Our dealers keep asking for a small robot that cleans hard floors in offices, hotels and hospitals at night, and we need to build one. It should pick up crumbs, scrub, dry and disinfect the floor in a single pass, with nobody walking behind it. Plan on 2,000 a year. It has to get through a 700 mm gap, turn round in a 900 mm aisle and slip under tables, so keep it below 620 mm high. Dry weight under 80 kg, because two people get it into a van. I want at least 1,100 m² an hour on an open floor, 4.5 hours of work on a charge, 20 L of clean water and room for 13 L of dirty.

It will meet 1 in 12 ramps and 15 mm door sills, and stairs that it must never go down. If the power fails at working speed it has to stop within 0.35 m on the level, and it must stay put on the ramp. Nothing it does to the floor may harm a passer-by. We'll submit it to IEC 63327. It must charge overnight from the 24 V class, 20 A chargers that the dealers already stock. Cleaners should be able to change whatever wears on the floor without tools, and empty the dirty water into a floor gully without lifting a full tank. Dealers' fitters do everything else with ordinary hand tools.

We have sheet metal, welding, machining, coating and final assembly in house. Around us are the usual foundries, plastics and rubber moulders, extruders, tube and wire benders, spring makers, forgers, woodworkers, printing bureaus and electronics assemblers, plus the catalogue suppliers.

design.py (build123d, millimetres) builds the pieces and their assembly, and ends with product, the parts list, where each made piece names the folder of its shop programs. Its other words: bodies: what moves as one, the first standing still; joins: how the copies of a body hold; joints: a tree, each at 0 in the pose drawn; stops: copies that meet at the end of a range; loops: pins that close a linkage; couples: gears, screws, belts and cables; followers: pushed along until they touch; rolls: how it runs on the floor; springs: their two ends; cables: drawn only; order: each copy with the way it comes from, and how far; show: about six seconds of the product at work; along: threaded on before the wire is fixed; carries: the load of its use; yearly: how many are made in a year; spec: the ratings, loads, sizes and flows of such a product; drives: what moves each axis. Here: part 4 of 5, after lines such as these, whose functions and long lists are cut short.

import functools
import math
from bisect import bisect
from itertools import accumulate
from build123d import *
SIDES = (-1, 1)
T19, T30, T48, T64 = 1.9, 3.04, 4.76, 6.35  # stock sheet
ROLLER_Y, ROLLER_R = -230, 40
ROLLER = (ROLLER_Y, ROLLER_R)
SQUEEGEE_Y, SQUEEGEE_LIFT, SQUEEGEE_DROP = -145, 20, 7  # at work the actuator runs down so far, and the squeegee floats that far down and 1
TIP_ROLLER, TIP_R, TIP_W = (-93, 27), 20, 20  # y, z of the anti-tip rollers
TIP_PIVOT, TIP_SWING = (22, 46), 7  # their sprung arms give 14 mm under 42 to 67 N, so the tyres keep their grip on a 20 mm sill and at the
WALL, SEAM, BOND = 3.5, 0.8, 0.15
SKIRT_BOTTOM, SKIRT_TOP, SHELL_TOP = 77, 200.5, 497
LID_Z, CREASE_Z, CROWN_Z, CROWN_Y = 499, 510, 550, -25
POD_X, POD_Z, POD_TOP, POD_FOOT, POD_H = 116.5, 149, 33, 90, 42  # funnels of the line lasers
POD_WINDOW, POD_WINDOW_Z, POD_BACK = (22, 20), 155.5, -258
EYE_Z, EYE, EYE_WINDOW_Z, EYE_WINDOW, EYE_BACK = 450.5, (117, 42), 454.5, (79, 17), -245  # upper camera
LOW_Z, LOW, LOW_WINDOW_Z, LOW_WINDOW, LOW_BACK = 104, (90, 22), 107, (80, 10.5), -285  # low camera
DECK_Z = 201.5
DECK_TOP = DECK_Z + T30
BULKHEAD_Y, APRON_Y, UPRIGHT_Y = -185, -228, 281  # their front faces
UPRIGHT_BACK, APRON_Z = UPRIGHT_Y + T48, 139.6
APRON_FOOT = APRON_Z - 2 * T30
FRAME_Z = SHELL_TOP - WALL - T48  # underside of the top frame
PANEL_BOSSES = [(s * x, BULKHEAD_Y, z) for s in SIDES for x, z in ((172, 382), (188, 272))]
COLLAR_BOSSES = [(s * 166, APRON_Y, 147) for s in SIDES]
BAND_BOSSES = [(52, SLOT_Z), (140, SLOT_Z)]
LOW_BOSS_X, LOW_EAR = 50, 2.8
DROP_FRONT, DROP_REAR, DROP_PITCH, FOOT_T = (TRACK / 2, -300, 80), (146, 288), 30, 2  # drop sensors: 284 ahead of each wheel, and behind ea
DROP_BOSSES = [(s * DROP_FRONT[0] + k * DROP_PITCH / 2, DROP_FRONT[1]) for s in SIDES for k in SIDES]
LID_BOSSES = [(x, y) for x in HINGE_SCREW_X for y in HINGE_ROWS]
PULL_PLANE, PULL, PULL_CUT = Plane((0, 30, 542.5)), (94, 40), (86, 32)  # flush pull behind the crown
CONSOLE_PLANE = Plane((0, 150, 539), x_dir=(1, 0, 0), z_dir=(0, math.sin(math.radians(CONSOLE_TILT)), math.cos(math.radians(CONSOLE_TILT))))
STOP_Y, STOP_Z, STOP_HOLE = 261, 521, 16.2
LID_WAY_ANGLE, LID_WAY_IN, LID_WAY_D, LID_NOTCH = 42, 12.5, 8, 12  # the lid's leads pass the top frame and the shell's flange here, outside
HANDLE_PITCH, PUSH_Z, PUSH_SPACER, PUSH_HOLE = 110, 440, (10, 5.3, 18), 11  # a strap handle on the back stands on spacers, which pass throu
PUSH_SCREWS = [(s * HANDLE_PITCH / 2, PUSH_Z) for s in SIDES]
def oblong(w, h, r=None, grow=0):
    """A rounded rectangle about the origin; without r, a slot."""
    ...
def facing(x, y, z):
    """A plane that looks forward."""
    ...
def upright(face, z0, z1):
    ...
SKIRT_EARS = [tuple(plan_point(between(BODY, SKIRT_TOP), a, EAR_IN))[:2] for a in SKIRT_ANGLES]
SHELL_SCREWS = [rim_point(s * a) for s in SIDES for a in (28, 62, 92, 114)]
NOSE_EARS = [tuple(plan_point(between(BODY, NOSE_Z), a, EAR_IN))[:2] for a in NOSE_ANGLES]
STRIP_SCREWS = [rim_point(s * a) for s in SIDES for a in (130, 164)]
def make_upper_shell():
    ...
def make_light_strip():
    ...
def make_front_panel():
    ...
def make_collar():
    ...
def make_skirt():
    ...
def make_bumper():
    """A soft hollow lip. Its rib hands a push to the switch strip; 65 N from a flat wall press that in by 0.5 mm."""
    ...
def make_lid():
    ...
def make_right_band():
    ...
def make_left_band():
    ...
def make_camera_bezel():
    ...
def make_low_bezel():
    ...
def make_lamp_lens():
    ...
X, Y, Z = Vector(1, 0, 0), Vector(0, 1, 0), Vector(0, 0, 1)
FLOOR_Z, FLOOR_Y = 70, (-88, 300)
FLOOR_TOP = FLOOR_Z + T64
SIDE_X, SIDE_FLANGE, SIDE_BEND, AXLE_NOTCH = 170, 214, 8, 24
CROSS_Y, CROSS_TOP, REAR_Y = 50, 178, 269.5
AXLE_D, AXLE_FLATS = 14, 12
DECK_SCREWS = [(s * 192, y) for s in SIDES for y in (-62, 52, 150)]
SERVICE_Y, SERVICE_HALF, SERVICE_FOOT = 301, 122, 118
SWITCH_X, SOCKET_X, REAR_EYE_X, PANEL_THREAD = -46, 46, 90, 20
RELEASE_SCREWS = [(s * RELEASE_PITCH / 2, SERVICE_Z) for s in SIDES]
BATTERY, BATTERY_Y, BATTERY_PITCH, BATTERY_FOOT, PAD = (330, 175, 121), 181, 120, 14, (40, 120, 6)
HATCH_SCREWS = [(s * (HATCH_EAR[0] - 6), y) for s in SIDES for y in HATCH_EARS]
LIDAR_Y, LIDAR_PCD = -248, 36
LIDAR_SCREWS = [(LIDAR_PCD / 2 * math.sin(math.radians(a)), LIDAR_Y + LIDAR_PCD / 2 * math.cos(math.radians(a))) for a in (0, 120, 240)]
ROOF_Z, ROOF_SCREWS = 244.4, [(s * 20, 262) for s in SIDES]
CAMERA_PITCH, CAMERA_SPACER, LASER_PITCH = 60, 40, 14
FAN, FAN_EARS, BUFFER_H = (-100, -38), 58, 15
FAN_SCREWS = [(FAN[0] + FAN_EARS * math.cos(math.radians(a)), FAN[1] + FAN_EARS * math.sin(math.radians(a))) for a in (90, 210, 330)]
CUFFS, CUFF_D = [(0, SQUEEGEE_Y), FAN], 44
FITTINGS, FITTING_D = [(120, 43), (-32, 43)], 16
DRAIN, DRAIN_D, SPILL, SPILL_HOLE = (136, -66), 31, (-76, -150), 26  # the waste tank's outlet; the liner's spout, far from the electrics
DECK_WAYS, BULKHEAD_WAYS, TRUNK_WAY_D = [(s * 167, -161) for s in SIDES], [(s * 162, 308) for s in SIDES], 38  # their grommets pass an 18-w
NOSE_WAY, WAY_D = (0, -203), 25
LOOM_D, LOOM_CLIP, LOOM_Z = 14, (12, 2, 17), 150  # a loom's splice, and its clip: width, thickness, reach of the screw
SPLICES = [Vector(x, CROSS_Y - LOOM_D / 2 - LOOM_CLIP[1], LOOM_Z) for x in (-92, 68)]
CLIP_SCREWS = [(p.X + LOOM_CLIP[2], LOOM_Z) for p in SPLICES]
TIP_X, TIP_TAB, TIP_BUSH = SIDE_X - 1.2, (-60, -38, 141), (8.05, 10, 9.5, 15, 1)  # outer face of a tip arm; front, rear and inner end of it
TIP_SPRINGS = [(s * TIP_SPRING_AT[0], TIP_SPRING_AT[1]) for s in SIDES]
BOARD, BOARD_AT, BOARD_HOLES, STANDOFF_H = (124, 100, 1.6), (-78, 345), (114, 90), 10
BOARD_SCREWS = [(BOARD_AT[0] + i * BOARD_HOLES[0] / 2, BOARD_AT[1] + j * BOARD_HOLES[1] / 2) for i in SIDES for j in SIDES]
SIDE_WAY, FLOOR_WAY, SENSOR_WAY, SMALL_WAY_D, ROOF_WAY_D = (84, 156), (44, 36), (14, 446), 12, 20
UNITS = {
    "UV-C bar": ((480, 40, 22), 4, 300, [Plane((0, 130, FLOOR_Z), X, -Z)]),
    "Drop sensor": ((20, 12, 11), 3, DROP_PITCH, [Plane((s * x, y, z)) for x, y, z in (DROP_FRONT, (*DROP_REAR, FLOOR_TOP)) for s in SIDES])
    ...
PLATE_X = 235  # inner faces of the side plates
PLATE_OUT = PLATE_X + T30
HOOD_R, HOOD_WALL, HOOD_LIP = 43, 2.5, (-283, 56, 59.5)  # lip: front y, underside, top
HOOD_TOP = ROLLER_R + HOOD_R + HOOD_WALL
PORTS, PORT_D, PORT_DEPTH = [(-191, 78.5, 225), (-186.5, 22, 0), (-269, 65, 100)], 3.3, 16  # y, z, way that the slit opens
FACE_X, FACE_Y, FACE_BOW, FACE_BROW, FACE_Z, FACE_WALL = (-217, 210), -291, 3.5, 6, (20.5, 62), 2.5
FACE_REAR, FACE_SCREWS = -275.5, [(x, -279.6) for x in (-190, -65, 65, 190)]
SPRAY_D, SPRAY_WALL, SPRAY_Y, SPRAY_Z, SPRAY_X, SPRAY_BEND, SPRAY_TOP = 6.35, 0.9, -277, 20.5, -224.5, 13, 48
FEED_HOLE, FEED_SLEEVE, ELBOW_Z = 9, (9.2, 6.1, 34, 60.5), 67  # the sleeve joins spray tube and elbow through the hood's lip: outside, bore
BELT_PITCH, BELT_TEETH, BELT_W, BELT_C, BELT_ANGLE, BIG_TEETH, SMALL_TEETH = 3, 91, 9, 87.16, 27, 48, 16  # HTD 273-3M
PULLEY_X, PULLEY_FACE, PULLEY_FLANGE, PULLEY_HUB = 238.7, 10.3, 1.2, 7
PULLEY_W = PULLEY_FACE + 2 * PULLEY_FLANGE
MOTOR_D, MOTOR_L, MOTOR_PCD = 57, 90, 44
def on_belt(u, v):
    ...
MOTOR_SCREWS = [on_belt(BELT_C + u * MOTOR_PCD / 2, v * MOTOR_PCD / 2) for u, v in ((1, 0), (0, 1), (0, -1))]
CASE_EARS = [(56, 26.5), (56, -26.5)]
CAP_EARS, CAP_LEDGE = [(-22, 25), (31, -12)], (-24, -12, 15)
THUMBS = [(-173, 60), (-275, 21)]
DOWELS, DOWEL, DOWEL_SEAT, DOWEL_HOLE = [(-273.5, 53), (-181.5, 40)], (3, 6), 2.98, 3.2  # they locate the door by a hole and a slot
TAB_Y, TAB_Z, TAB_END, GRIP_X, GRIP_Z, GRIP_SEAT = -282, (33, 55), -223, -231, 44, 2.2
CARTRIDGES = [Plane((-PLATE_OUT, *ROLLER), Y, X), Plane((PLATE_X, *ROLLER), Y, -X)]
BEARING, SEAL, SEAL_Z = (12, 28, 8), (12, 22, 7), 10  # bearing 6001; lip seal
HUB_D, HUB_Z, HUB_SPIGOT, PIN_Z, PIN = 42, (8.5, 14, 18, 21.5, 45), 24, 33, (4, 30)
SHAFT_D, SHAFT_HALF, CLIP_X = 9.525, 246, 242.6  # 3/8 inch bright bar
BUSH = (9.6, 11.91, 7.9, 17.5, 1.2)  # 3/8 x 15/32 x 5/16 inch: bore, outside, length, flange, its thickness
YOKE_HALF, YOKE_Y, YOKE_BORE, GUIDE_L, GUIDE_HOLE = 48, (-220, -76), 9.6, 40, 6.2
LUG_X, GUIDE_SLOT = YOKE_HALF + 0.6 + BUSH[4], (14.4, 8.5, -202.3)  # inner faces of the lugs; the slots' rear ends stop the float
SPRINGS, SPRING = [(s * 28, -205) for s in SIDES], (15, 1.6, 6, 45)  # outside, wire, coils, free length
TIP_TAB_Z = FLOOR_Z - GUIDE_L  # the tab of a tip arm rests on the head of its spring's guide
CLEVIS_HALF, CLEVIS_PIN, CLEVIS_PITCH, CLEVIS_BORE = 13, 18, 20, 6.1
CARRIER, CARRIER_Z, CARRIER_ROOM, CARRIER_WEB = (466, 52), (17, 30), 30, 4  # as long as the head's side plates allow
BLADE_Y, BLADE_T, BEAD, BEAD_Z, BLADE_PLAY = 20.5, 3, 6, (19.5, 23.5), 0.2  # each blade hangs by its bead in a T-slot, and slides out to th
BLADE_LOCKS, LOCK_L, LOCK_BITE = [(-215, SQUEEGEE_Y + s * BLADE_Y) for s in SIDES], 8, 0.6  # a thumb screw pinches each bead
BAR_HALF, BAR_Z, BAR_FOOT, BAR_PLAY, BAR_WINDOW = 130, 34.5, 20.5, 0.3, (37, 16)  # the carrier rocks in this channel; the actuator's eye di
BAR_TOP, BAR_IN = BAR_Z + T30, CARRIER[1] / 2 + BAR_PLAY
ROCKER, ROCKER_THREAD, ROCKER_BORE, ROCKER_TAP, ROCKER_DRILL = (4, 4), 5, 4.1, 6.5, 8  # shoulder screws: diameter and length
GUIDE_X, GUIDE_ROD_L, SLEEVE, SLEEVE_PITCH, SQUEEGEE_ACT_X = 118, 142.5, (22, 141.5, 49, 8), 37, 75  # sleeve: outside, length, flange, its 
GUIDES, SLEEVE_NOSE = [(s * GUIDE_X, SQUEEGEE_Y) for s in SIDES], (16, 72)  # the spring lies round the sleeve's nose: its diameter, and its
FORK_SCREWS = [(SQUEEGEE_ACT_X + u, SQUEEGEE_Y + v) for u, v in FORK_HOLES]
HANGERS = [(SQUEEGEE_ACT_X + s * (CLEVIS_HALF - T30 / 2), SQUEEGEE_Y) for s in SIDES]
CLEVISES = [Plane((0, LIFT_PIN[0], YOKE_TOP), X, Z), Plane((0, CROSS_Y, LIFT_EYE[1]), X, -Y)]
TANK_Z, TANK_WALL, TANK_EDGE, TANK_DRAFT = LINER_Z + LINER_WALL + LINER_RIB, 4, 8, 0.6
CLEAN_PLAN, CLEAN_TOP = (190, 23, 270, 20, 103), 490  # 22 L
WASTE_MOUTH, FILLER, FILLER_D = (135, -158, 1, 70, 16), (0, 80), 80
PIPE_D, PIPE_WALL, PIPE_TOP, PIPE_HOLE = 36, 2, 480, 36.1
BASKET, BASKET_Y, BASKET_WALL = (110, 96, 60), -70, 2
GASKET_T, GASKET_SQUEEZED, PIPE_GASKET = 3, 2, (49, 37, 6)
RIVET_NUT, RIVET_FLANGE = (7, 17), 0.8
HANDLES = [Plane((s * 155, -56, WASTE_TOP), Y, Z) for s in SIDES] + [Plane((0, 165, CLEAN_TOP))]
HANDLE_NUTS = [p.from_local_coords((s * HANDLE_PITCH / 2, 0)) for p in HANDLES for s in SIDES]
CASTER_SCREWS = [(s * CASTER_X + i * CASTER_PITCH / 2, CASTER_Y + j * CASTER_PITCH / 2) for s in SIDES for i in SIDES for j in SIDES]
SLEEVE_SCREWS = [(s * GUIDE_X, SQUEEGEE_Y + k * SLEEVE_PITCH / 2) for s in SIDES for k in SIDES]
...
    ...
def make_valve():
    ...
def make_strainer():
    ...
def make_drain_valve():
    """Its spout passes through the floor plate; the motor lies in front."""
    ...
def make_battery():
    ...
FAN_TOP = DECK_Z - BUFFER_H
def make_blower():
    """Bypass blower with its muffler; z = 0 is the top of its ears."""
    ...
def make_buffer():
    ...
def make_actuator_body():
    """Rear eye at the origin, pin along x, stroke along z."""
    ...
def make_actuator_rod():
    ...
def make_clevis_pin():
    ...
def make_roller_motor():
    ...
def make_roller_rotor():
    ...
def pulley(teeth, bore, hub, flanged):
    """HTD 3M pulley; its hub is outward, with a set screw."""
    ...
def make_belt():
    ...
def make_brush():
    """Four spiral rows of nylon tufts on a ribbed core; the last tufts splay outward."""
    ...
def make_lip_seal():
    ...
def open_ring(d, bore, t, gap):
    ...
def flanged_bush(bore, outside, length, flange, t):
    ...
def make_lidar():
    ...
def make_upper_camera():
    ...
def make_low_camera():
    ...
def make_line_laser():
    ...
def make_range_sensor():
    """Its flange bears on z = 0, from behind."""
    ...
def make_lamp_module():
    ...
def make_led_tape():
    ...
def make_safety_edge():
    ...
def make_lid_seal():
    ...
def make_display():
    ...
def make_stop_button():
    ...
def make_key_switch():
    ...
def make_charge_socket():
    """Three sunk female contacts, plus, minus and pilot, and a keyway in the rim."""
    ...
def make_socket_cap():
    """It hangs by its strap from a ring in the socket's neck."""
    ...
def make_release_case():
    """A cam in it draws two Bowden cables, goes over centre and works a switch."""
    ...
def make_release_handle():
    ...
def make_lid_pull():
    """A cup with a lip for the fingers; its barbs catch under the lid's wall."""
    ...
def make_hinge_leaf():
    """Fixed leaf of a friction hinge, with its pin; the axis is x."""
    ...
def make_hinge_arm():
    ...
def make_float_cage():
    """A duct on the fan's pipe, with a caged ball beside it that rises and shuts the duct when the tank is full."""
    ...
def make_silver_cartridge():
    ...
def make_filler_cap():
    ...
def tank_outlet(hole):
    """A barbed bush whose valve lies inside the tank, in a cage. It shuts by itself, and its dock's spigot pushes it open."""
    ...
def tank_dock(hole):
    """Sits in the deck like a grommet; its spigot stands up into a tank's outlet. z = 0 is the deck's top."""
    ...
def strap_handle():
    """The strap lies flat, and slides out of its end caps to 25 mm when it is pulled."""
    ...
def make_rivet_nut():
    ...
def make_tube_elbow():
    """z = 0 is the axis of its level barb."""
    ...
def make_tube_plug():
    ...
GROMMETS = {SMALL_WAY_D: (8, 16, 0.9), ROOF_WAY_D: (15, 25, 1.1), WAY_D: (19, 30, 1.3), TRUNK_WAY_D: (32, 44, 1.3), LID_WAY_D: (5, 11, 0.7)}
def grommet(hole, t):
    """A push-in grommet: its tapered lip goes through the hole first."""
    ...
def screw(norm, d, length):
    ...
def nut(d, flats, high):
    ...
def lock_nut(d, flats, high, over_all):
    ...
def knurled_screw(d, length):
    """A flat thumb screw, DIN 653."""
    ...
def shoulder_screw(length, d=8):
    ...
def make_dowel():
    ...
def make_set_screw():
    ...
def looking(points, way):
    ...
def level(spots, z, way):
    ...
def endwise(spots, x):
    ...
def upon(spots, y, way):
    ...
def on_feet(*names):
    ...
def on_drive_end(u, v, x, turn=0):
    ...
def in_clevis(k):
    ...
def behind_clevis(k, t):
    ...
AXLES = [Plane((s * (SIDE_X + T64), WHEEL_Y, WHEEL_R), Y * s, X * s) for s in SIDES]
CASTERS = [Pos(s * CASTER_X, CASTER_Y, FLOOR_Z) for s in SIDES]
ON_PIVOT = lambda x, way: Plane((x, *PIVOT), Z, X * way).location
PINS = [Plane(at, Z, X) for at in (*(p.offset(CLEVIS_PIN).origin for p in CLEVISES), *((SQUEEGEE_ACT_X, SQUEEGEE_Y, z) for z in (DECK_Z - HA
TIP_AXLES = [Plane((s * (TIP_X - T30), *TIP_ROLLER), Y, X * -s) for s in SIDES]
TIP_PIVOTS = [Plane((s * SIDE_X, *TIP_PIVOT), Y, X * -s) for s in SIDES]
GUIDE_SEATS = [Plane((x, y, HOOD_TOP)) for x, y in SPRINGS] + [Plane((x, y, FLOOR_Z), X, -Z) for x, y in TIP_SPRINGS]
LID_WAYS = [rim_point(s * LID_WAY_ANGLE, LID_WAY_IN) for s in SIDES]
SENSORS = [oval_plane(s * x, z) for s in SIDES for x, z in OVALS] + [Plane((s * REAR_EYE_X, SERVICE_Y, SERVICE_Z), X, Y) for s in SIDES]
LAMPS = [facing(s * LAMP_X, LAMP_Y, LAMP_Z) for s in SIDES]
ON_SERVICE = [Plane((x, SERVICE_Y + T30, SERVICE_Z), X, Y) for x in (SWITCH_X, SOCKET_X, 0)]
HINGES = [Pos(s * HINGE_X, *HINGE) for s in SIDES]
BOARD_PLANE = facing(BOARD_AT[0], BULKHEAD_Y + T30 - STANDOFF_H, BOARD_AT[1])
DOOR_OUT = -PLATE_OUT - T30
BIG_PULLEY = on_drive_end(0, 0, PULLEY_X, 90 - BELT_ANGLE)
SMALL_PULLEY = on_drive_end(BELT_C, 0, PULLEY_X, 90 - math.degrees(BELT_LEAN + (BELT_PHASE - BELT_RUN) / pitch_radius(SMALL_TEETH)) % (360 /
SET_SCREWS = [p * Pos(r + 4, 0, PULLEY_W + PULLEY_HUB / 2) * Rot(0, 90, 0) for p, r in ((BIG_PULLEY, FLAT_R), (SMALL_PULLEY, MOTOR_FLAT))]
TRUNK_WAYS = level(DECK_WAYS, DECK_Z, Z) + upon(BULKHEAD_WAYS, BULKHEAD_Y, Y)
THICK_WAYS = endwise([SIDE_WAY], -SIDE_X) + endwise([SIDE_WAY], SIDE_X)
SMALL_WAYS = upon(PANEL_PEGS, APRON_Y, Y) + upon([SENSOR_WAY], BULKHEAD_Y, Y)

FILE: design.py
BUSHES = [ON_PIVOT(s * x, s * way) for x, way in ((SIDE_X + T64, 1), (PLATE_X, -1), (LUG_X, -1)) for s in SIDES]

# Each set of screws: standard, diameter, length, and the faces that the heads bear on.
# Machine screws and thumb screws in tapped holes have a locking patch on the thread
SCREWS = {
    "Caster screw": ("ISO7380", 6, 8, level(CASTER_SCREWS, FLOOR_Z - 2, -Z)),
    "Unit screw": ("ISO7380", 4, 6, on_feet("UV-C bar", "Pump", "Valve", "Strainer", "Ozone unit", "Drain valve", *CROSS_UNITS)),
    "Drop sensor screw": ("ISO7380", 3, 6, on_feet("Drop sensor")[4:]),
    "Front drop screw": ("TAPPING", 2.9, 9.5, level(DROP_BOSSES, DROP_FRONT[2], -Z)),
    "Handle screw": ("ISO7380", 5, 12, looking([p + Z * (RIVET_FLANGE + FOOT_T) for p in HANDLE_NUTS], Z)),
    "Hatch screw": ("ISO7380", 4, 8, level(HATCH_SCREWS, DECK_TOP, Z)),
    "Clevis screw": ("ISO7380", 4, 12, in_clevis(0)),
    "Fork screw": ("ISO7380", 4, 6, level(FORK_SCREWS, BAR_TOP + T19, Z)),
    "Rear clevis screw": ("ISO7380", 4, 10, in_clevis(1)),
    "Drive plate screw": ("ISO10642", 4, 14, endwise(PORTS, PLATE_OUT)),
    "Idle plate screw": ("ISO4762", 4, 14, endwise(PORTS, -PLATE_OUT)),
    "Housing screw": ("ISO10642", 3, 10, endwise(cartridge_holes(0), DOOR_OUT) + endwise(cartridge_holes(1), PLATE_OUT)),
    "Motor screw": ("ISO7380", 4, 10, endwise(MOTOR_SCREWS, PLATE_OUT)),
    "Case screw": ("ISO7380", 3, 6, endwise([on_belt(*p) for p in CASE_EARS], PLATE_OUT + 2.5)),
    "Cap screw": ("ISO7380", 3, 6, endwise([(ROLLER_Y + u, ROLLER_R + v) for u, v in CAP_EARS], DOOR_OUT - 2.5)),
    "Grip screw": ("ISO7380", 3, 6, upon([(GRIP_X, GRIP_Z)], TAB_Y - T30 - GRIP_SEAT - 0.8, -Y)),
    "Face screw": ("ISO7380", 3, 6, level(FACE_SCREWS, FACE_Z[1], Z)),
    "Sleeve screw": ("ISO7380", 4, 16, level(SLEEVE_SCREWS, DECK_TOP, Z)),
    "Buffer screw": ("ISO7380", 4, 6, level(FAN_SCREWS, DECK_TOP, Z)),
    "Blower screw": ("ISO7380", 4, 6, level(FAN_SCREWS, FAN_TOP - 2.5, -Z)),
    "Lidar screw": ("ISO7380", 3, 8, level(LIDAR_SCREWS, DECK_Z, -Z)),
    "Roof screw": ("ISO7380", 3, 6, upon(ROOF_SCREWS, BULKHEAD_Y - T19, -Y)),
    "Laser screw": ("ISO7380", 3, 8, upon(LASER_SCREWS, APRON_Y + T30, Y)),
    "Sonar screw": ("ISO7380", 3, 6, on_feet("Sonar")),
    "Computer screw": ("ISO7380", 3, 6, on_feet("Computer")),
    "Board screw": ("ISO7380", 3, 6, upon(BOARD_SCREWS, BOARD_PLANE.origin.Y - BOARD[2], -Y)),
    "Camera screw": ("ISO4762", 3, 50, upon([(s * CAMERA_PITCH / 2, EYE_WINDOW_Z) for s in SIDES], BULKHEAD_Y + T30, Y)),
    "Low camera screw": ("ISO7380", 3, 8, upon([(s * LOW_BOSS_X, LOW_WINDOW_Z) for s in SIDES], LOW_BACK - LOW_EAR, -Y)),
    "Skirt screw": ("TAPPING", 3.9, 13, level(SKIRT_EARS, DECK_TOP, Z) + level(NOSE_EARS, APRON_FOOT + T30, Z)),

    "Collar screw": ("TAPPING", 3.9, 13, upon(COLLAR_BOSSES, APRON_Y + T30, Y)),
    "Band screw": ("TAPPING", 3.9, 13, upon([(s * x, z) for s in SIDES for x, z in BAND_BOSSES], BULKHEAD_Y + T30, Y)),
    "Panel screw": ("TAPPING", 3.9, 13, looking([(x, y + T30, z) for x, y, z in PANEL_BOSSES], Y)),
    "Shell screw": ("ISO7380", 4, 8, level(SHELL_SCREWS, SHELL_TOP, Z)),
    "Strip screw": ("ISO7380", 4, 8, level(STRIP_SCREWS, SHELL_TOP, Z)),
    "Deck screw": ("ISO7380", 5, 10, level(DECK_SCREWS, DECK_TOP, Z)),
    "Rod screw": ("ISO7380", 4, 12, level(GUIDES, BAR_Z, -Z)),
    "Level screw": ("ISO7380", 3, 6, on_feet("Level sensor")),
    "Lid screw": ("TAPPING", 3.9, 13, level(LID_BOSSES, LID_Z - 4, -Z)),
    "Hinge screw": ("ISO7380", 4, 8, upon(HINGE_SCREWS, UPRIGHT_BACK + 4, Y)),
    "Clip screw": ("ISO7380", 4, 8, upon(CLIP_SCREWS, CROSS_Y - LOOM_CLIP[1], -Y)),
    "Release screw": ("ISO7380", 3, 6, upon(RELEASE_SCREWS, SERVICE_Y + T30 + FOOT_T, Y)),
    "Push handle screw": ("ISO7380", 5, 25, upon(PUSH_SCREWS, UPRIGHT_BACK + PUSH_SPACER[2] + FOOT_T, Y)),
}


def seats(name):
    return [(p.location, screw(*SCREWS[name][:3])) for p in SCREWS[name][3]]


def mounts(name):
    return [p.location for p in UNITS[name][3]]


if __name__ == "__main__":
    stator, rotor, caster_plate, caster_fork, caster_wheel = make_hub_stator(), make_hub_rotor(), make_caster_plate(), make_caster_fork(), make_caster_wheel()
    axle_washer, axle_nut, bush, clevis, clevis_pin = tube(28, 15, 2.5), lock_nut(AXLE_D, 21, 12.8, 17), flanged_bush(*BUSH), make_clevis(), make_clevis_pin()
    pin_clip, shaft_clip, circlip = open_ring(11, 5, 0.7, 4.1), open_ring(16, 8, 1, 6.5), open_ring(15.7, 11.5, 1, 1.5)
    actuator, ram, lug, spacer, small_nut = make_actuator_body(), make_actuator_rod(), make_pivot_lug(), make_spacer(), lock_nut(4, 7, 3.2, 5)
    spring, spring_guide, guide_nut, thumb_screw, door_knob = make_spring(), shoulder_screw(GUIDE_L), lock_nut(6, 10, 5.2, 7), knurled_screw(4, LOCK_L), knurled_screw(3, 6)
    pad, dock, pipe_gasket = upright(oblong(*PAD[:2], 3), -PAD[2], 0), tank_dock(FITTING_D), make_pipe_gasket()
    housing, hub, lip_seal, drive_pin = make_bearing_housing(), make_hub(), make_lip_seal(), tube(PIN[0], 2.4, PIN[1])
    inner_ring, outer_ring, set_screw = tube(17.1, BEARING[0], BEARING[2]), tube(BEARING[1], 17.2, BEARING[2]), make_set_screw()
    squeegee_spring, end_seal, guide_rod, sleeve, cuff, buffer = make_squeegee_spring(), make_end_seal(), make_guide_rod(), make_guide_sleeve(), make_cuff(), make_buffer()
    laser, range_sensor, lens, lamp, standoff, camera_spacer = make_line_laser(), make_range_sensor(), make_lamp_lens(), make_lamp_module(), tube(4.2, 3, STANDOFF_H), tube(6, 3.2, CAMERA_SPACER)
    standpipe, fitting, panel_nut, hinge_leaf, hinge_arm = make_standpipe(), tank_outlet(FITTING_D), nut(PANEL_THREAD, 24, 3), make_hinge_leaf(), make_hinge_arm()
    tip_roller, tip_axle, drop_sensor, dowel, handle, rivet_nut = make_tip_roller(), shoulder_screw(TIP_W), make_drop_sensor(), make_dowel(), strap_handle(), make_rivet_nut()
    tip_bush, tip_pivot, tip_spring, rocker_pin, lift_lug = flanged_bush(*TIP_BUSH), shoulder_screw(10), make_tip_spring(), shoulder_screw(ROCKER[1], ROCKER[0]), make_lift_lug()
    loom_clip, push_spacer, front_sensor = make_loom_clip(), tube(*PUSH_SPACER), make_front_drop_sensor()
    assembly = Compound(children=[
        make_floor(),  # Floor-1
        Pos() * make_right_side(),  # Right side-1
        make_left_side(),  # Left side-1
        make_cross_member(),  # Cross member-1
        make_rear_member(),  # Rear member-1
        *[Pos(x, 0, 0) * lug for x in (-LUG_X - T64, LUG_X)],  # Pivot lug
        *[p.location * stator for p in AXLES],  # Hub stator
        *[p.location * rotor for p in AXLES],  # Hub wheel
        *[p.offset(-T64 - 2.5).location * axle_washer for p in AXLES],  # Axle washer
        *[p.offset(-T64 - 2.5).location * Rot(180, 0, 0) * axle_nut for p in AXLES],  # Axle nut
        *[p * caster_plate for p in CASTERS],  # Caster plate
        *[p * caster_fork for p in CASTERS],  # Caster fork
        *[p * Pos(0, CASTER_TRAIL, CASTER_R - FLOOR_Z) * Rot(0, 90, 0) * caster_wheel for p in CASTERS],  # Caster wheel
        *[p * cased("UV-C bar", (-197, 70, 22, 3), (0, 270, 22, 3), (197, 70, 22, 3)) for p in mounts("UV-C bar")],  # UV-C bar
        *[Pos(0, p.position.Y, 0) * make_uv_curtain() for p in mounts("UV-C bar")],  # UV curtain
        *[p * drop_sensor for p in mounts("Drop sensor")[2:]],  # Drop sensor
        *[p * front_sensor for p in mounts("Drop sensor")[:2]],  # Front drop sensor
        Pos() * make_right_tip_arm(),  # Right tip arm-1
        make_left_tip_arm(),  # Left tip arm-1
        *[Plane((s * TIP_X, *TIP_PIVOT), Y, X * s).location * tip_bush for s in SIDES],  # Tip bush
        *[p.location * tip_pivot for p in TIP_PIVOTS],  # Tip pivot
        *[Pos(x, y, TIP_TAB_Z + T30) * tip_spring for x, y in TIP_SPRINGS],  # Tip spring
        *[p.location * tip_roller for p in TIP_AXLES],  # Tip roller
        *[p.location * tip_axle for p in TIP_AXLES],  # Tip axle
        *[Plane((s * TIP_X, *TIP_ROLLER), Y, X * s).location * guide_nut for s in SIDES],  # Tip nut
        *[p * make_drain_valve() for p in mounts("Drain valve")],  # Drain valve
        *[p * make_pump() for p in mounts("Pump")],  # Pump
        *[p * make_valve() for p in mounts("Valve")],  # Valve
        *[p * make_strainer() for p in mounts("Strainer")],  # Strainer
        *[p * cased("Ozone unit") for p in mounts("Ozone unit")],  # Ozone unit
        *[p * cased("Wheel drive", ribs=8) for p in mounts("Wheel drive")],  # Wheel drive
        *[p * cased("Roller drive", ribs=6) for p in mounts("Roller drive")],  # Roller drive
        *[p * cased("Fuse holder") for p in mounts("Fuse holder")],  # Fuse holder
        *[p * studded("Main fuse") for p in mounts("Main fuse")],  # Main fuse
        *[p * studded("Contactor") for p in mounts("Contactor")],  # Contactor
        *[p * studded("Minus bar") for p in mounts("Minus bar")],  # Minus bar
        *[Pos(p) * loom_clip for p in SPLICES],  # Loom clip
        Pos(0, BATTERY_Y, FLOOR_TOP) * make_battery(),  # Battery-1
        make_hatch(),  # Hatch-1
        *[Pos(s * BATTERY_PITCH / 2, BATTERY_Y, DECK_Z) * pad for s in SIDES],  # Battery pad
        *[p.location * grommet(WAY_D, T64) for p in THICK_WAYS],  # Chassis grommet
        Pos(*FLOOR_WAY, FLOOR_Z) * grommet(SMALL_WAY_D, T64),  # Floor grommet-1
        *[p * bush for p in BUSHES],  # Bush
        *[p.location * clevis for p in CLEVISES],  # Clevis
        Pos(SQUEEGEE_ACT_X, SQUEEGEE_Y, BAR_TOP) * make_lift_fork(),  # Lift fork-1
        *[p.location * small_nut for p in behind_clevis(0, T30)],  # Clevis nut
        *[p.location * clevis_pin for p in PINS],  # Clevis pin
        *[p.offset(CLEVIS_HALF + 0.12).location * pin_clip for p in PINS],  # Pin clip
        Plane(PINS[1].origin, X, -Y).location * actuator,  # Actuator-1
        Plane(PINS[0].origin, X, -Y).location * ram,  # Actuator rod-1
        Plane(PINS[2].origin, -X, -Z).location * actuator,  # Actuator-2
        Plane(PINS[3].origin, -X, -Z).location * ram,  # Actuator rod-2
        make_yoke(),  # Yoke-1
        ON_PIVOT(0, 1) * make_pivot_shaft(),  # Pivot shaft-1
        *[ON_PIVOT(s * SPACER_X[0], s) * spacer for s in SIDES],  # Spacer
        *[ON_PIVOT(s * (CLIP_X + 0.02), s) * shaft_clip for s in SIDES],  # Shaft clip
        make_hood(),  # Hood-1
        *[Pos(x, y, HOOD_TOP) * spring for x, y in SPRINGS],  # Spring
        *[p.location * spring_guide for p in GUIDE_SEATS],  # Spring guide
        *[Plane((x, y, HOOD_TOP - HOOD_WALL), X, -Z).location * guide_nut for x, y in SPRINGS],  # Guide nut
        make_spray_tube(),  # Spray tube-1
        Plane((PLATE_OUT, SPRAY_Y, SPRAY_Z), z_dir=X).location * make_tube_plug(),  # Tube plug-1
        Pos(SPRAY_X, SPRAY_Y, FEED_SLEEVE[2]) * tube(*FEED_SLEEVE[:2], FEED_SLEEVE[3] - FEED_SLEEVE[2]),  # Feed sleeve-1
        Pos(SPRAY_X, SPRAY_Y, ELBOW_Z) * make_tube_elbow(),  # Tube elbow-1
        make_drive_plate(),  # Drive plate-1
        make_idle_plate(),  # Idle plate-1
        *[p.location * dowel for p in endwise(DOWELS, -PLATE_X)],  # Dowel
        make_door(),  # Door-1
        facing(GRIP_X, TAB_Y - T30, GRIP_Z).location * make_door_grip(),  # Door grip-1
        facing(GRIP_X, TAB_Y - T30 - GRIP_SEAT, GRIP_Z).location * tube(9, 3.2, 0.8),  # Grip washer-1
        *[p.location * door_knob for p in endwise(THUMBS, DOOR_OUT)],  # Door knob
        Plane((DOOR_OUT, *ROLLER), Y, -X).location * make_door_cap(),  # Door cap-1
        make_head_face(),  # Head face-1
        *[p.location * housing for p in CARTRIDGES],  # Bearing housing
        *[p.location * outer_ring for p in CARTRIDGES],  # Outer ring
        *[p.location * inner_ring for p in CARTRIDGES],  # Inner ring
        *[p.offset(SEAL_Z).location * lip_seal for p in CARTRIDGES],  # Lip seal
        CARTRIDGES[0].location * make_idle_shaft(),  # Idle shaft-1
        CARTRIDGES[1].location * make_drive_shaft(),  # Drive shaft-1
        *[p.offset(-1.05).location * circlip for p in CARTRIDGES],  # Circlip
        *[p.location * hub for p in CARTRIDGES],  # Hub
        *[p.location * Pos(-PIN[1] / 2, 0, PIN_Z) * Rot(0, 90, 0) * drive_pin for p in CARTRIDGES],  # Drive pin
        Pos(0, *ROLLER) * make_brush(),  # Brush-1
        on_drive_end(BELT_C, 0, PLATE_X) * make_roller_motor(),  # Roller motor-1
        SMALL_PULLEY * Pos(0, 0, PLATE_X - PULLEY_X) * make_roller_rotor(),  # Roller rotor-1
        BIG_PULLEY * pulley(BIG_TEETH, PULLEY_BORE, 18, False),  # Large pulley-1
        SMALL_PULLEY * pulley(SMALL_TEETH, 6, 14, True),  # Small pulley-1
        *[p * set_screw for p in SET_SCREWS],  # Set screw
        on_drive_end(0, 0, PULLEY_X + PULLEY_W / 2) * make_belt(),  # Belt-1
        on_drive_end(0, 0, PLATE_OUT) * make_belt_case(),  # Belt case-1
        make_carrier(),  # Carrier-1
        make_guide_bar(),  # Guide bar-1
        *[p.location * rocker_pin for p in ROCKERS],  # Rocker pin
        Pos(0, SQUEEGEE_Y, BAR_TOP) * make_riser(),  # Riser-1
        Pos(0, SQUEEGEE_Y - BLADE_Y, 0) * make_front_blade(),  # Front blade-1
        Pos(0, SQUEEGEE_Y + BLADE_Y, 0) * make_rear_blade(),  # Rear blade-1
        *[Plane((s * CARRIER[0] / 2, SQUEEGEE_Y, 0), Y * -s, X * -s).location * end_seal for s in SIDES],  # End seal
        *[Pos(x, y, BAR_TOP) * guide_rod for x, y in GUIDES],  # Guide rod
        *[Pos(x, y, BAR_TOP) * squeegee_spring for x, y in GUIDES],  # Squeegee spring
        *[Pos(x, y, BEAD_Z[1] - BLADE_PLAY - LOCK_BITE + LOCK_L) * thumb_screw for x, y in BLADE_LOCKS],  # Thumb screw
        make_deck(),  # Deck-1
        *[Pos(x, y, DECK_Z) * lift_lug for x, y in HANGERS],  # Lift lug
        make_bulkhead(),  # Bulkhead-1
        make_rear_upright(),  # Rear upright-1
        make_top_frame(),  # Top frame-1
        Pos(*NOSE_WAY, DECK_Z) * grommet(WAY_D, T30),  # Grommet-1
        *[p.location * grommet(TRUNK_WAY_D, T30) for p in TRUNK_WAYS],  # Trunk grommet
        *[Pos(p.X, p.Y, FRAME_Z) * grommet(LID_WAY_D, T48) for p in LID_WAYS],  # Lid grommet
        *[p.location * grommet(SMALL_WAY_D, T30) for p in SMALL_WAYS],  # Small grommet
        *[Pos(x, y, DECK_TOP) * dock for x, y in FITTINGS],  # Tank dock
        Pos(*DRAIN, DECK_TOP) * tank_dock(DRAIN_D),  # Drain dock-1
        *[Plane((s * GUIDE_X, SQUEEGEE_Y, DECK_Z), X, -Z).location * sleeve for s in SIDES],  # Guide sleeve
        *[Plane((x, y, DECK_Z - SLEEVE[3]), X, -Z).location * small_nut for x, y in SLEEVE_SCREWS],  # Sleeve nut
        *[Pos(x, y, DECK_TOP) * cuff for x, y in CUFFS],  # Cuff
        *[Pos(p) * pipe_gasket for p in (*((*at, DECK_TOP + CUFF_FLANGE) for at in CUFFS), (*CUFFS[0], CARRIER_Z[1]))],  # Pipe gasket
        *[Pos(x, y, FAN_TOP) * buffer for x, y in FAN_SCREWS],  # Buffer
        Pos(*FAN, FAN_TOP) * make_blower(),  # Blower-1
        Pos(0, LIDAR_Y, DECK_TOP) * make_lidar(),  # Lidar-1
        make_lidar_roof(),  # Lidar roof-1
        Pos(*NOSE_WAY, ROOF_Z) * grommet(ROOF_WAY_D, T19),  # Roof grommet-1
        *[facing(s * (POD_X - 2), APRON_Y, POD_WINDOW_Z).location * laser for s in SIDES],  # Line laser
        *[p * cased("Sonar", (0, 30, 16)) for p in mounts("Sonar")],  # Sonar
        *[p * cased("Computer", ribs=10) for p in mounts("Computer")],  # Computer
        *[p * cased("Level sensor") for p in mounts("Level sensor")],  # Level sensor
        *[facing(x, BULKHEAD_Y + T30, z).location * standoff for x, z in BOARD_SCREWS],  # Standoff
        BOARD_PLANE.location * make_control_board(),  # Control board-1
        *[facing(s * CAMERA_PITCH / 2, BULKHEAD_Y, EYE_WINDOW_Z).location * camera_spacer for s in SIDES],  # Camera spacer
        facing(0, BULKHEAD_Y - CAMERA_SPACER, EYE_WINDOW_Z).location * make_upper_camera(),  # Upper camera-1
        facing(0, LOW_BACK + 11, LOW_WINDOW_Z).location * make_low_camera(),  # Low camera-1
        *[p.location * range_sensor for p in SENSORS],  # Range sensor
        ON_SERVICE[0].location * make_key_switch(),  # Key switch-1
        ON_SERVICE[1].location * make_charge_socket(),  # Charge socket-1
        ON_SERVICE[1].location * make_socket_cap(),  # Socket cap-1
        *[p.offset(-T30 - 3).location * panel_nut for p in ON_SERVICE[:2]],  # Panel nut
        ON_SERVICE[2].location * make_release_case(),  # Release case-1
        ON_SERVICE[2].location * make_release_handle(),  # Release handle-1
        *[p.location * push_spacer for p in upon(PUSH_SCREWS, UPRIGHT_BACK, Y)],  # Handle spacer
        Plane((0, UPRIGHT_BACK + PUSH_SPACER[2], PUSH_Z), X, Y).location * handle,  # Push handle-1
        make_skirt(),  # Skirt-1
        make_bumper(),  # Bumper-1
        make_safety_edge(),  # Safety edge-1
        make_low_bezel(),  # Low bezel-1
        make_collar(),  # Collar-1
        make_upper_shell(),  # Upper shell-1
        make_camera_bezel(),  # Camera bezel-1
        make_front_panel(),  # Front panel-1
        Pos() * make_right_band(),  # Right band-1
        make_left_band(),  # Left band-1
        *[p.location * lens for p in LAMPS],  # Lamp lens
        *[p.offset(-1.5).location * lamp for p in LAMPS],  # Lamp
        make_light_strip(),  # Light strip-1
        make_led_tape(),  # LED tape-1
        make_lid_seal(),  # Lid seal-1
        make_liner(),  # Liner-1
        make_waste_tank(),  # Waste tank-1
        *[Pos(x, y, TANK_Z) * standpipe for x, y in CUFFS],  # Standpipe
        Pos(*FAN, PIPE_TOP) * make_float_cage(),  # Float cage-1
        make_basket(),  # Basket-1
        Plane(Vector(BASKET_SCREW) + X, z_dir=X).location * knurled_screw(3, 10),  # Basket knob-1
        Pos(*CARTRIDGE_AT, PIPE_TOP - BASKET[2] + BASKET_WALL) * make_silver_cartridge(),  # Silver cartridge-1
        make_tank_lid(),  # Tank lid-1
        Pos(0, 0, TANK_LID_Z - GASKET_T) * make_tank_gasket(),  # Tank gasket-1
        make_clean_tank(),  # Clean tank-1
        *[Pos(x, y, TANK_Z) * fitting for x, y in FITTINGS],  # Tank fitting
        Pos(*FILLER, CLEAN_TOP) * make_filler_cap(),  # Filler cap-1
        Pos(*DRAIN, TANK_Z) * tank_outlet(DRAIN_D),  # Drain outlet-1
        *[p.offset(RIVET_FLANGE).location * handle for p in HANDLES],  # Tank handle
        *[Pos(p) * rivet_nut for p in HANDLE_NUTS],  # Rivet nut
        make_lid(),  # Lid-1
        CONSOLE_PLANE.location * make_display(),  # Display-1
        PULL_PLANE.location * make_lid_pull(),  # Lid pull-1
        Pos(0, STOP_Y, STOP_Z) * make_stop_button(),  # Stop button-1
        Pos(0, STOP_Y, STOP_Z - WALL - 3) * nut(16, 19, 3),  # Button nut-1
        *[p * hinge_leaf for p in HINGES],  # Hinge leaf
        *[p * hinge_arm for p in HINGES],  # Hinge arm
        *[p * piece for p, piece in seats("Caster screw")],  # Caster screw
        *[p * piece for p, piece in seats("Unit screw")],  # Unit screw
        *[p * piece for p, piece in seats("Drop sensor screw")],  # Drop sensor screw
        *[p * piece for p, piece in seats("Front drop screw")],  # Front drop screw
        *[p * piece for p, piece in seats("Handle screw")],  # Handle screw
        *[p * piece for p, piece in seats("Hatch screw")],  # Hatch screw
        *[p * piece for p, piece in seats("Clevis screw")],  # Clevis screw
        *[p * piece for p, piece in seats("Fork screw")],  # Fork screw
        *[p * piece for p, piece in seats("Rear clevis screw")],  # Rear clevis screw
        *[p * piece for p, piece in seats("Drive plate screw")],  # Drive plate screw
        *[p * piece for p, piece in seats("Idle plate screw")],  # Idle plate screw
        *[p * piece for p, piece in seats("Housing screw")],  # Housing screw
        *[p * piece for p, piece in seats("Motor screw")],  # Motor screw
        *[p * piece for p, piece in seats("Case screw")],  # Case screw
        *[p * piece for p, piece in seats("Cap screw")],  # Cap screw
        *[p * piece for p, piece in seats("Grip screw")],  # Grip screw
        *[p * piece for p, piece in seats("Face screw")],  # Face screw
        *[p * piece for p, piece in seats("Sleeve screw")],  # Sleeve screw
        *[p * piece for p, piece in seats("Buffer screw")],  # Buffer screw
        *[p * piece for p, piece in seats("Blower screw")],  # Blower screw
        *[p * piece for p, piece in seats("Lidar screw")],  # Lidar screw
        *[p * piece for p, piece in seats("Roof screw")],  # Roof screw
        *[p * piece for p, piece in seats("Laser screw")],  # Laser screw
        *[p * piece for p, piece in seats("Sonar screw")],  # Sonar screw
        *[p * piece for p, piece in seats("Computer screw")],  # Computer screw
        *[p * piece for p, piece in seats("Board screw")],  # Board screw
        *[p * piece for p, piece in seats("Camera screw")],  # Camera screw
        *[p * piece for p, piece in seats("Low camera screw")],  # Low camera screw
        *[p * piece for p, piece in seats("Skirt screw")],  # Skirt screw
        *[p * piece for p, piece in seats("Collar screw")],  # Collar screw
        *[p * piece for p, piece in seats("Band screw")],  # Band screw
        *[p * piece for p, piece in seats("Panel screw")],  # Panel screw
        *[p * piece for p, piece in seats("Shell screw")],  # Shell screw
        *[p * piece for p, piece in seats("Strip screw")],  # Strip screw
        *[p * piece for p, piece in seats("Deck screw")],  # Deck screw
        *[p * piece for p, piece in seats("Rod screw")],  # Rod screw
        *[p * piece for p, piece in seats("Level screw")],  # Level screw
        *[p * piece for p, piece in seats("Lid screw")],  # Lid screw
        *[p * piece for p, piece in seats("Hinge screw")],  # Hinge screw
        *[p * piece for p, piece in seats("Clip screw")],  # Clip screw
        *[p * piece for p, piece in seats("Release screw")],  # Release screw
        *[p * piece for p, piece in seats("Push handle screw")],  # Push handle screw
    ])


# ---------------------------------------------------------------- product
STEEL, STAINLESS, ALUMINIUM, EXTRUSION = "mild steel S235", "stainless steel 304", "aluminium 6061-T6", "aluminium 6063-T6"
BLACK_COAT, BLACK, SILVER, RUBBER = "#1c1c1e paint", "#18181a plastic", "#c8cad0 paint", "black rubber"

MADE = {
    **dict.fromkeys(["Floor", "Right side", "Left side", "Cross member", "Rear member", "Pivot lug", "Deck", "Bulkhead", "Rear upright", "Top frame", "Hatch", "Lidar roof", "Lift lug"], (STEEL, BLACK_COAT)),
    **dict.fromkeys(["Clevis", "Yoke", "Lift fork"], (STEEL, "zinc steel")),
    **dict.fromkeys(["Drive plate", "Idle plate", "Door"], (STAINLESS, BLACK_COAT)),
    **dict.fromkeys(["Squeegee spring", "Spring", "Tip spring", "Right tip arm", "Left tip arm", "Guide bar", "Riser"], (STAINLESS, "stainless steel")),
    **dict.fromkeys(["Pivot shaft", "Drive shaft", "Idle shaft", "Guide rod"], ("stainless steel 303", "stainless steel")),
    **dict.fromkeys(["Hood", "Carrier"], (EXTRUSION, BLACK_COAT)),
    **dict.fromkeys(["Spacer", "Hub"], (ALUMINIUM, "aluminium")),
    **dict.fromkeys(["Door grip", "Door cap", "Belt case"], ("PA6-GF30", BLACK)),
    **dict.fromkeys(["Waste tank", "Standpipe"], ("HDPE", "#4a4d52 plastic")),
    **dict.fromkeys(["Front blade", "Rear blade", "Bumper", "Cuff", "End seal", "UV curtain"], ("rubber EPDM", RUBBER)),  # it bears ozone and UV-C
    **dict.fromkeys(["Tank gasket", "Pipe gasket"], ("foam", RUBBER)),
    **dict.fromkeys(["Right band", "Left band"], ("ABS", "#f07a18 plastic")),
    "Bearing housing": (ALUMINIUM, BLACK_COAT), "Spray tube": (STAINLESS, "blackened steel"), "Guide sleeve": ("acetal (POM)", "white plastic"), "Head face": ("ABS", "#302e2c plastic"),
    "Skirt": ("PC-ABS", SILVER), "Collar": ("ABS", SILVER), "Lid": ("ABS", "#b4b6ba paint"), "Upper shell": ("PC-ABS", "#1268b0 plastic"), "Front panel": ("PC-ABS", "#1884cc plastic"),
    "Light strip": ("PC", "#1ee6e0 plastic"), "Lamp lens": ("PC", "white plastic"), "Camera bezel": ("ABS", "#303236 plastic"), "Low bezel": ("ABS", BLACK),
    "Liner": ("ABS", BLACK), "Clean tank": ("HDPE", "#e4e6e4 plastic"), "Tank lid": ("ABS", "#6a6e74 plastic"), "Basket": ("PP", "#2a6cb0 plastic"),
    "Control board": ("FR4", "green plastic"),
}


def unit(name, finish, grams, *threads, **more):
    return {"bought": name, "finish": finish, "grams": grams, **({"threads": list(threads)} if threads else {}), **more}


def thread(d, pitch, x, y, z0, z1, male=False):
    return {"male": male, "d": d, "pitch": pitch, "from": [x, y, z0], "to": [x, y, z1]}


HUB_SERVO = "6.5 inch brushless hub servo motor with encoder and tyre, 24 V 150 W, and spring-applied brake 6 N m, 24 V 5 W, with hand release"
CASTER = "swivel castor with plate 60 x 60, rubber wheel 50, 40 kg"
ACTUATOR = "self-locking linear actuator 24 V 15 W, 500 N, stroke 30, with end switches and position sensor"
BRUSH_MOTOR = "brushless motor 57 with Hall sensors, 24 V 130 W, 0.5 N m at 2500 rpm"
TORQUE_HINGE = "cranked friction torque hinge, stainless, 5 N m"
RELEASE_UNIT = "quarter-turn handle for two Bowden cables, with over-centre detent and switch"
STRAP = "flat sliding strap handle, spring steel in PVC, holes 110 apart, 300 N"
BOUGHT = {
    "Hub stator": unit(HUB_SERVO, "steel", 1800, thread(AXLE_D, 1.5, 0, 0, -AXLE_L, -4, True)), "Hub wheel": unit(HUB_SERVO, "#2c2d30 rubber", 1500),
    "Axle washer": {"bought": "ISO7089 M14"}, "Axle nut": {"bought": "ISO10511 M14x1.5"},
    "Caster plate": unit(CASTER, "zinc steel", 75), "Caster fork": unit(CASTER, "zinc steel", 80), "Caster wheel": unit(CASTER, "grey rubber", 45),
    "UV-C bar": unit("UV-C LED bar with quartz covers, 120 degree beam, 24 V 12 W", "#202022 paint", 520), "Drop sensor": unit("infrared drop sensor 5 V, open-collector output", BLACK, 8),
    "Front drop sensor": unit("infrared drop sensor 5 V, open-collector output, with a view slanted by 45 degrees", BLACK, 8),
    "Tip roller": unit("roller 40 x 20 with plain bore 8, polyurethane on nylon", "grey rubber", 24), "Tip axle": unit("shoulder screw 8 x 20, M6, ISO 7379, stainless", "stainless steel", 15, thread(6, 1, 0, 0, -11, -2.5, True)),
    "Tip pivot": unit("shoulder screw 8 x 10, M6, ISO 7379, stainless", "stainless steel", 11, thread(6, 1, 0, 0, -11, -2.5, True)),
    "Tip bush": unit("flanged polymer bush 8 x 10 x 9.5", "#c8b878 plastic", 0.5, material="acetal (POM)"), "Tip nut": {"bought": "ISO7040 M6"},
    "Rocker pin": unit("shoulder screw 4 x 4, M3, stainless", "stainless steel", 1.5, thread(3, 0.5, 0, 0, -ROCKER_THREAD, -1, True)),
    "Release case": unit(RELEASE_UNIT, BLACK, 45), "Release handle": unit(RELEASE_UNIT, "#e0b818 plastic", 15),
    "Push handle": unit(STRAP, BLACK, 30), "Handle spacer": unit("aluminium spacer 10 x 5.3 x 18", "aluminium", 3),
    "Drain valve": unit("motorised ball valve for 19 mm hose, shut without power, 24 V 4 W", BLACK, 160),
    "Safety edge": unit("self-adhesive safety switch strip with 8k2 end resistor, 5 V", RUBBER, 20, flexible=True),
    "Pump": unit("diaphragm water pump 24 V 10 W, 1 L/min", BLACK, 330), "Valve": unit("solenoid valve 24 V 4 W for 6 mm tube", BLACK, 85),
    "Strainer": unit("water strainer, 80 mesh, for 6 mm tube", "#d8dadc plastic", 45), "Ozone unit": unit("ozone generator with air pump and check valve, 24 V 8 W", "#d8dadc plastic", 130),
    "Wheel drive": unit("two-channel servo drive, CANopen, 24 V 2 x 15 A, 6 W loss", "#26272a paint", 380), "Roller drive": unit("brushless motor drive, CANopen, 24 V 15 A, 4 W loss", "#26272a paint", 150),
    "Main fuse": unit("MIDI fuse 40 A 32 V in a holder with M5 studs", BLACK, 35), "Contactor": unit("DC contactor 24 V 60 A with M6 studs", BLACK, 120),
    "Minus bar": unit("bus bar 100 A with three M5 studs", BLACK, 45), "Fuse holder": unit("blade fuse holder with a 10 A branch fuse and a 7.5 A fan fuse, 6.3 mm tabs", BLACK, 25),
    "Loom clip": unit("rubber-lined P-clip 14 x 12, for M4", "zinc steel", 6),
    "Battery": unit("lithium iron phosphate battery 25.6 V 50 Ah with protection board, thermistor and a fused charge input behind a blocking diode", "#24262a plastic", 12500),
    "Battery pad": unit("self-adhesive foam pad 40 x 120 x 6", RUBBER, 4, material="foam"),
    **{name: unit(f"push-in rubber grommet for a {hole} mm hole, {hole} x {GROMMETS[hole][0]}, {t} mm panel", RUBBER, grams, material="rubber", flexible=True)
       for name, hole, t, grams in (("Chassis grommet", WAY_D, 6.4, 4), ("Floor grommet", SMALL_WAY_D, 6.4, 1.3), ("Grommet", WAY_D, 3, 3), ("Small grommet", SMALL_WAY_D, 3, 1), ("Roof grommet", ROOF_WAY_D, 2, 2),
                                    ("Trunk grommet", TRUNK_WAY_D, 3, 5), ("Lid grommet", LID_WAY_D, 4.8, 0.5))},
    **dict.fromkeys(["Clevis nut", "Sleeve nut"], {"bought": "ISO10511 M4"}), "Grip washer": unit("large washer ISO 7093 M3, 9 x 0.8, aluminium", "aluminium", 0.1),
    "Bush": unit("flanged polymer bush 3/8 x 15/32 x 5/16 inch", "#c8b878 plastic", 1, material="acetal (POM)"),
    "Clevis pin": unit("grooved clevis pin 6 x 30, stainless", "stainless steel", 8), "Pin clip": {"bought": "DIN6799 5"}, "Shaft clip": {"bought": "DIN6799 8"},
    "Actuator": unit(ACTUATOR, "#9a9da2 paint", 380), "Actuator rod": unit(ACTUATOR, "stainless steel", 60),
    "Spring guide": unit("shoulder screw 8 x 40, M6, ISO 7379, stainless", "stainless steel", 23, thread(6, 1, 0, 0, -11, -2.5, True)), "Guide nut": {"bought": "ISO7040 M6"},
    "Tube plug": unit("rubber plug for a 4.5 bore", RUBBER, 0.2, material="rubber EPDM"), "Tube elbow": unit("barbed elbow for 6 mm tube", BLACK, 1, material="PP"),
    "Feed sleeve": unit("EPDM tube 6 x 9, cut to 26.5", RUBBER, 1, material="rubber EPDM"), "Dowel": {"bought": "ISO2338 3x6"},
    "Outer ring": {"bought": "BEARING 6001"}, "Inner ring": {"bought": "BEARING 6001"},  # stainless, with two seals
    "Lip seal": unit("shaft seal 12 x 22 x 7, FKM", RUBBER, 4, material="rubber FKM"),
    "Circlip": unit("shaft circlip DIN 471 12 x 1", "stainless steel", 0.5, flexible=True), "Drive pin": unit("slotted spring pin ISO 8752 4 x 30", "stainless steel", 2),
    "Brush": unit("roller brush 80 x 454, spiral nylon tufts on a polypropylene core", "#121212 plastic", 420),
    "Roller motor": unit(BRUSH_MOTOR, "#26272a paint", 800, *(thread(4, 0.7, u * MOTOR_PCD / 2, v * MOTOR_PCD / 2, 0, -8) for u, v in ((1, 0), (0, 1), (0, -1)))), "Roller rotor": unit(BRUSH_MOTOR, "steel", 250),
    **{name: unit(f"timing pulley HTD 3M, {teeth} teeth, {kind}, for a 9 mm belt, bore {bore}", "aluminium", grams,
                  {"male": False, "d": 3, "pitch": 0.5, "from": [bore / 2, 0, PULLEY_W + PULLEY_HUB / 2], "to": [bore / 2 + 4, 0, PULLEY_W + PULLEY_HUB / 2]})
       for name, teeth, kind, bore, grams in (("Large pulley", BIG_TEETH, "plain", PULLEY_BORE, 52), ("Small pulley", SMALL_TEETH, "flanged", 6, 8))},
    "Set screw": {"bought": "ISO4026 M3x4"}, "Belt": unit("timing belt HTD 273-3M-9", RUBBER, 7, material="rubber"),
    **{name: unit(f"knurled thumb screw DIN 653 M{d} x {length}, stainless", "blackened steel", grams, thread(d, pitch, 0, 0, 0, -length, True))
       for name, d, pitch, length, grams in (("Thumb screw", 4, 0.7, LOCK_L, 5.6), ("Door knob", 3, 0.5, 6, 2.4), ("Basket knob", 3, 0.5, 10, 2.6))},
    "Buffer": unit("rubber buffer mount 15 x 15 M4, two tapped holes", RUBBER, 7, thread(4, 0.7, 0, 0, 0, 4), thread(4, 0.7, 0, 0, BUFFER_H, BUFFER_H - 4)),
    "Blower": unit("brushless bypass suction fan with driver and muffler, 24 V 100 W", "#8c9094 paint", 850),
    "Lidar": unit("time-of-flight lidar, 30 m, 12 V 2 W", "#141416 plastic", 130, *(thread(3, 0.5, x, y - LIDAR_Y, 0, 7) for x, y in LIDAR_SCREWS)),
    "Line laser": unit("line laser ranging sensor 5 V 0.5 W", "#0c0c0e plastic", 28, *(thread(3, 0.5, s * LASER_PITCH / 2, 0, 0, 7) for s in SIDES)),
    "Sonar": unit("ultrasonic sensor 5 V, addressed RS-485", BLACK, 18), "Computer": unit("fanless navigation computer with radios, 24 V 12 W", "#26272a paint", 560),
    "Level sensor": unit("capacitive level sensor 5 V, addressed RS-485", BLACK, 8), "Standoff": {"bought": "STANDOFF M3x10"}, "Camera spacer": unit("aluminium spacer 6 x 3.2 x 40", "aluminium", 2),
    "Upper camera": unit("depth camera, USB 5 V 2 W", "#0c0c0e plastic", 72, *(thread(3, 0.5, s * CAMERA_PITCH / 2, 0, 0, 9) for s in SIDES)),
    "Low camera": unit("slim depth camera, USB 5 V 1.5 W", "#0c0c0e plastic", 35, *(thread(3, 0.5, s * LOW_BOSS_X, 0, 11, 3) for s in SIDES)),
    "Range sensor": unit("infrared ranging sensor with oval window, 5 V, addressed RS-485", "#2a2b30 plastic", 10),
    "Key switch": unit("key switch 24 V 10 A, M20 bush", "chrome", 40, thread(PANEL_THREAD, 1, 0, 0, 0, -12, True)),
    "Charge socket": unit("touch-proof female charging socket 30 V 20 A with pilot contact, M20 bush", "chrome", 35, thread(PANEL_THREAD, 1, 0, 0, 0, -12, True)),
    "Socket cap": unit("tethered rubber sealing cap for a 25 mm socket", RUBBER, 4, material="rubber EPDM"),
    "Panel nut": unit("panel nut M20 x 1", "nickel", 4, thread(PANEL_THREAD, 1, 0, 0, 0, 3)), "Button nut": unit("panel nut M16 x 1", "nickel", 3, thread(16, 1, 0, 0, 0, 3)),
    "Lamp": unit("white LED module 24 V 0.7 W", "white plastic", 4), "LED tape": unit("cyan LED tape 24 V 3 W, self-adhesive", "#1ee6e0 plastic", 10, flexible=True),
    "Lid seal": unit("self-adhesive strip of soft open-cell foam 6 x 3", RUBBER, 2, material="foam"), "Lid pull": unit("snap-in flush pull 94 x 40", BLACK, 16, material="ABS"),
    "Float cage": unit("low float shut-off with ball, screen and band clip for a 36 mm pipe", "white plastic", 50, material="PP"),
    "Tank dock": unit("rubber docking bush for a 16 mm hole, with stiff spigot and barb for 6 mm tube", RUBBER, 4, material="rubber EPDM"),
    "Silver cartridge": unit("silver-ion cartridge 24 x 90", "#d8dadc plastic", 50), "Tank fitting": unit("flush self-closing tank outlet with barbed rubber bush for a 16 mm hole", RUBBER, 5, material="rubber EPDM"),
    "Drain outlet": unit("flush self-closing tank outlet with barbed rubber bush for a 31 mm hole", RUBBER, 14, material="rubber EPDM"),
    "Drain dock": unit("rubber docking bush for a 31 mm hole, with stiff spigot and barb for 19 mm hose", RUBBER, 13, material="rubber EPDM"),
    "Tank handle": unit(STRAP, BLACK, 30), "Rivet nut": unit("closed-end rivet nut M5, aluminium", "aluminium", 1.5, thread(5, 0.8, 0, 0, RIVET_FLANGE, 4 - RIVET_NUT[1])),
    "Filler cap": unit("push-in filler cap 80, vented through a carbon ozone filter", "#2a6cb0 plastic", 40, material="TPE"), "Display": unit("10.1 inch touch display, 12 V 4 W", "#0c0c0e plastic", 520),
    "Stop button": unit("latching emergency stop button, two channels, 24 V 5 A, M16 bush", "#c8201c plastic", 25, thread(16, 1, 0, 0, 0, -10, True)),
    "Hinge leaf": unit(TORQUE_HINGE, "stainless steel", 55), "Hinge arm": unit(TORQUE_HINGE, "stainless steel", 85),
    **{name: {"bought": f"{norm} {'' if norm == 'TAPPING' else 'M'}{d}x{length}"} for name, (norm, d, length, _) in SCREWS.items()},
}
BOUGHT["Grip screw"]["finish"] = "stainless steel"


def one(name, *numbers):
    return [f"{name}-{k}" for k in numbers or (1,)]


def each(*names):
    """The first copy of each."""
    return [f"{name}-1" for name in names]


def both(*names):
    return [f"{name}-{k}" for name in names for k in (1, 2)]


def every(*names):
    return [f"{name}-{k + 1}" for name in names for k in range(len(SCREWS[name][3]))]


def put(copies, way=None, travel=40, **more):
    return {"put": copies, **({"from": [round(v, 4) for v in way], "travel": travel} if way else {}), **more}


def drive_in(name, *numbers):
    """Steps for a set of screws, one for each way that they look."""
    ways = {}
    for k in numbers or range(1, len(SCREWS[name][3]) + 1):
        ways.setdefault(tuple(round(v, 4) + 0.0 for v in SCREWS[name][3][k - 1].z_dir), []).append(f"{name}-{k}")
    return [put(copies, way, SCREWS[name][2] + 2) for way, copies in ways.items()]


def from_inside(name, *numbers):
    """Screws behind the bulkhead come down through the top frame."""
    return [put(one(name, *numbers), path=[[0, 150, 0], [0, 0, 300]])]


def sideways(name, travel, first=1, outward=1):
    return [put(one(name, first + k), X * s * outward, travel) for k, s in enumerate(SIDES)]


def pinned(k):
    return [put(one("Clevis pin", k), -X, 33), put(one("Pin clip", k), -Z, 10)]


def tip_arm(k, side):
    """A tip arm with its roller goes under its spring, and is caught by the pivot and the spring's guide."""
    inward = TIP_AXLES[k - 1].z_dir
    steps = [put(one(f"{side} tip arm")), put(one("Tip bush", k), -inward, 12), put(one("Tip roller", k), inward, 25), put(one("Tip axle", k), inward, 35), put(one("Tip nut", k), -inward, 12)]
    return [{"group": f"tip arm {k}", "steps": steps}, put(one("Tip spring", k), -Z, 50), put([f"@tip arm {k}"], -Z, 60), put(one("Tip pivot", k), inward, 24), put(one("Spring guide", k + 2), -Z, 55)]


def handled(*numbers):
    ends = [2 * k + j for k in numbers for j in (-1, 0)]
    return [put(one("Rivet nut", *ends), Z, 20), put(one("Tank handle", *numbers), Z, 10), *drive_in("Handle screw", *ends)]


def through_top(copies, rise):
    """What lies behind the tanks' middle comes down through the top frame, and then back."""
    return put(copies, path=[[0, 0, rise], [0, -110, 0], [0, 0, 300]])


def cartridge(k, shaft):
    """Steps that build a bearing cartridge, from its housing."""
    inward = CARTRIDGES[k - 1].z_dir
    return [{"group": f"spindle {k}", "steps": [put(one(shaft)), put(one("Inner ring", k) + one("Outer ring", k), -inward), put(one("Circlip", k), -inward, 30)]},
            put(one("Bearing housing", k)), put(one("Lip seal", k), inward, 12), put([f"@spindle {k}"], -inward, 50), put(one("Hub", k), inward), put(one("Drive pin", k), Y, 32)]


DOOR_STEPS = [*cartridge(1, "Idle shaft"), put(one("Door"), -X), *drive_in("Housing screw", 1, 2, 3), put(one("Door cap"), -X), *drive_in("Cap screw"), put(one("Door grip"), -Y), put(one("Grip washer"), -Y, 8), *drive_in("Grip screw")]
DRIVE_STEPS = [*cartridge(2, "Drive shaft"), put(one("Drive plate"), X), *drive_in("Housing screw", 4, 5, 6), put(one("Bush", 4), -X, 10), put(each("Roller motor", "Roller rotor"), -X), *drive_in("Motor screw"),
               put(each("Large pulley", "Small pulley"), X, 30), *(put(one("Set screw", k + 1), Plane(p).z_dir, 8) for k, p in enumerate(SET_SCREWS)),
               put(one("Belt"), in_place="wound")]  # with the motor slid in it is laid round the small pulley and pushed onto the large one, which has no flanges; the slots tighten it
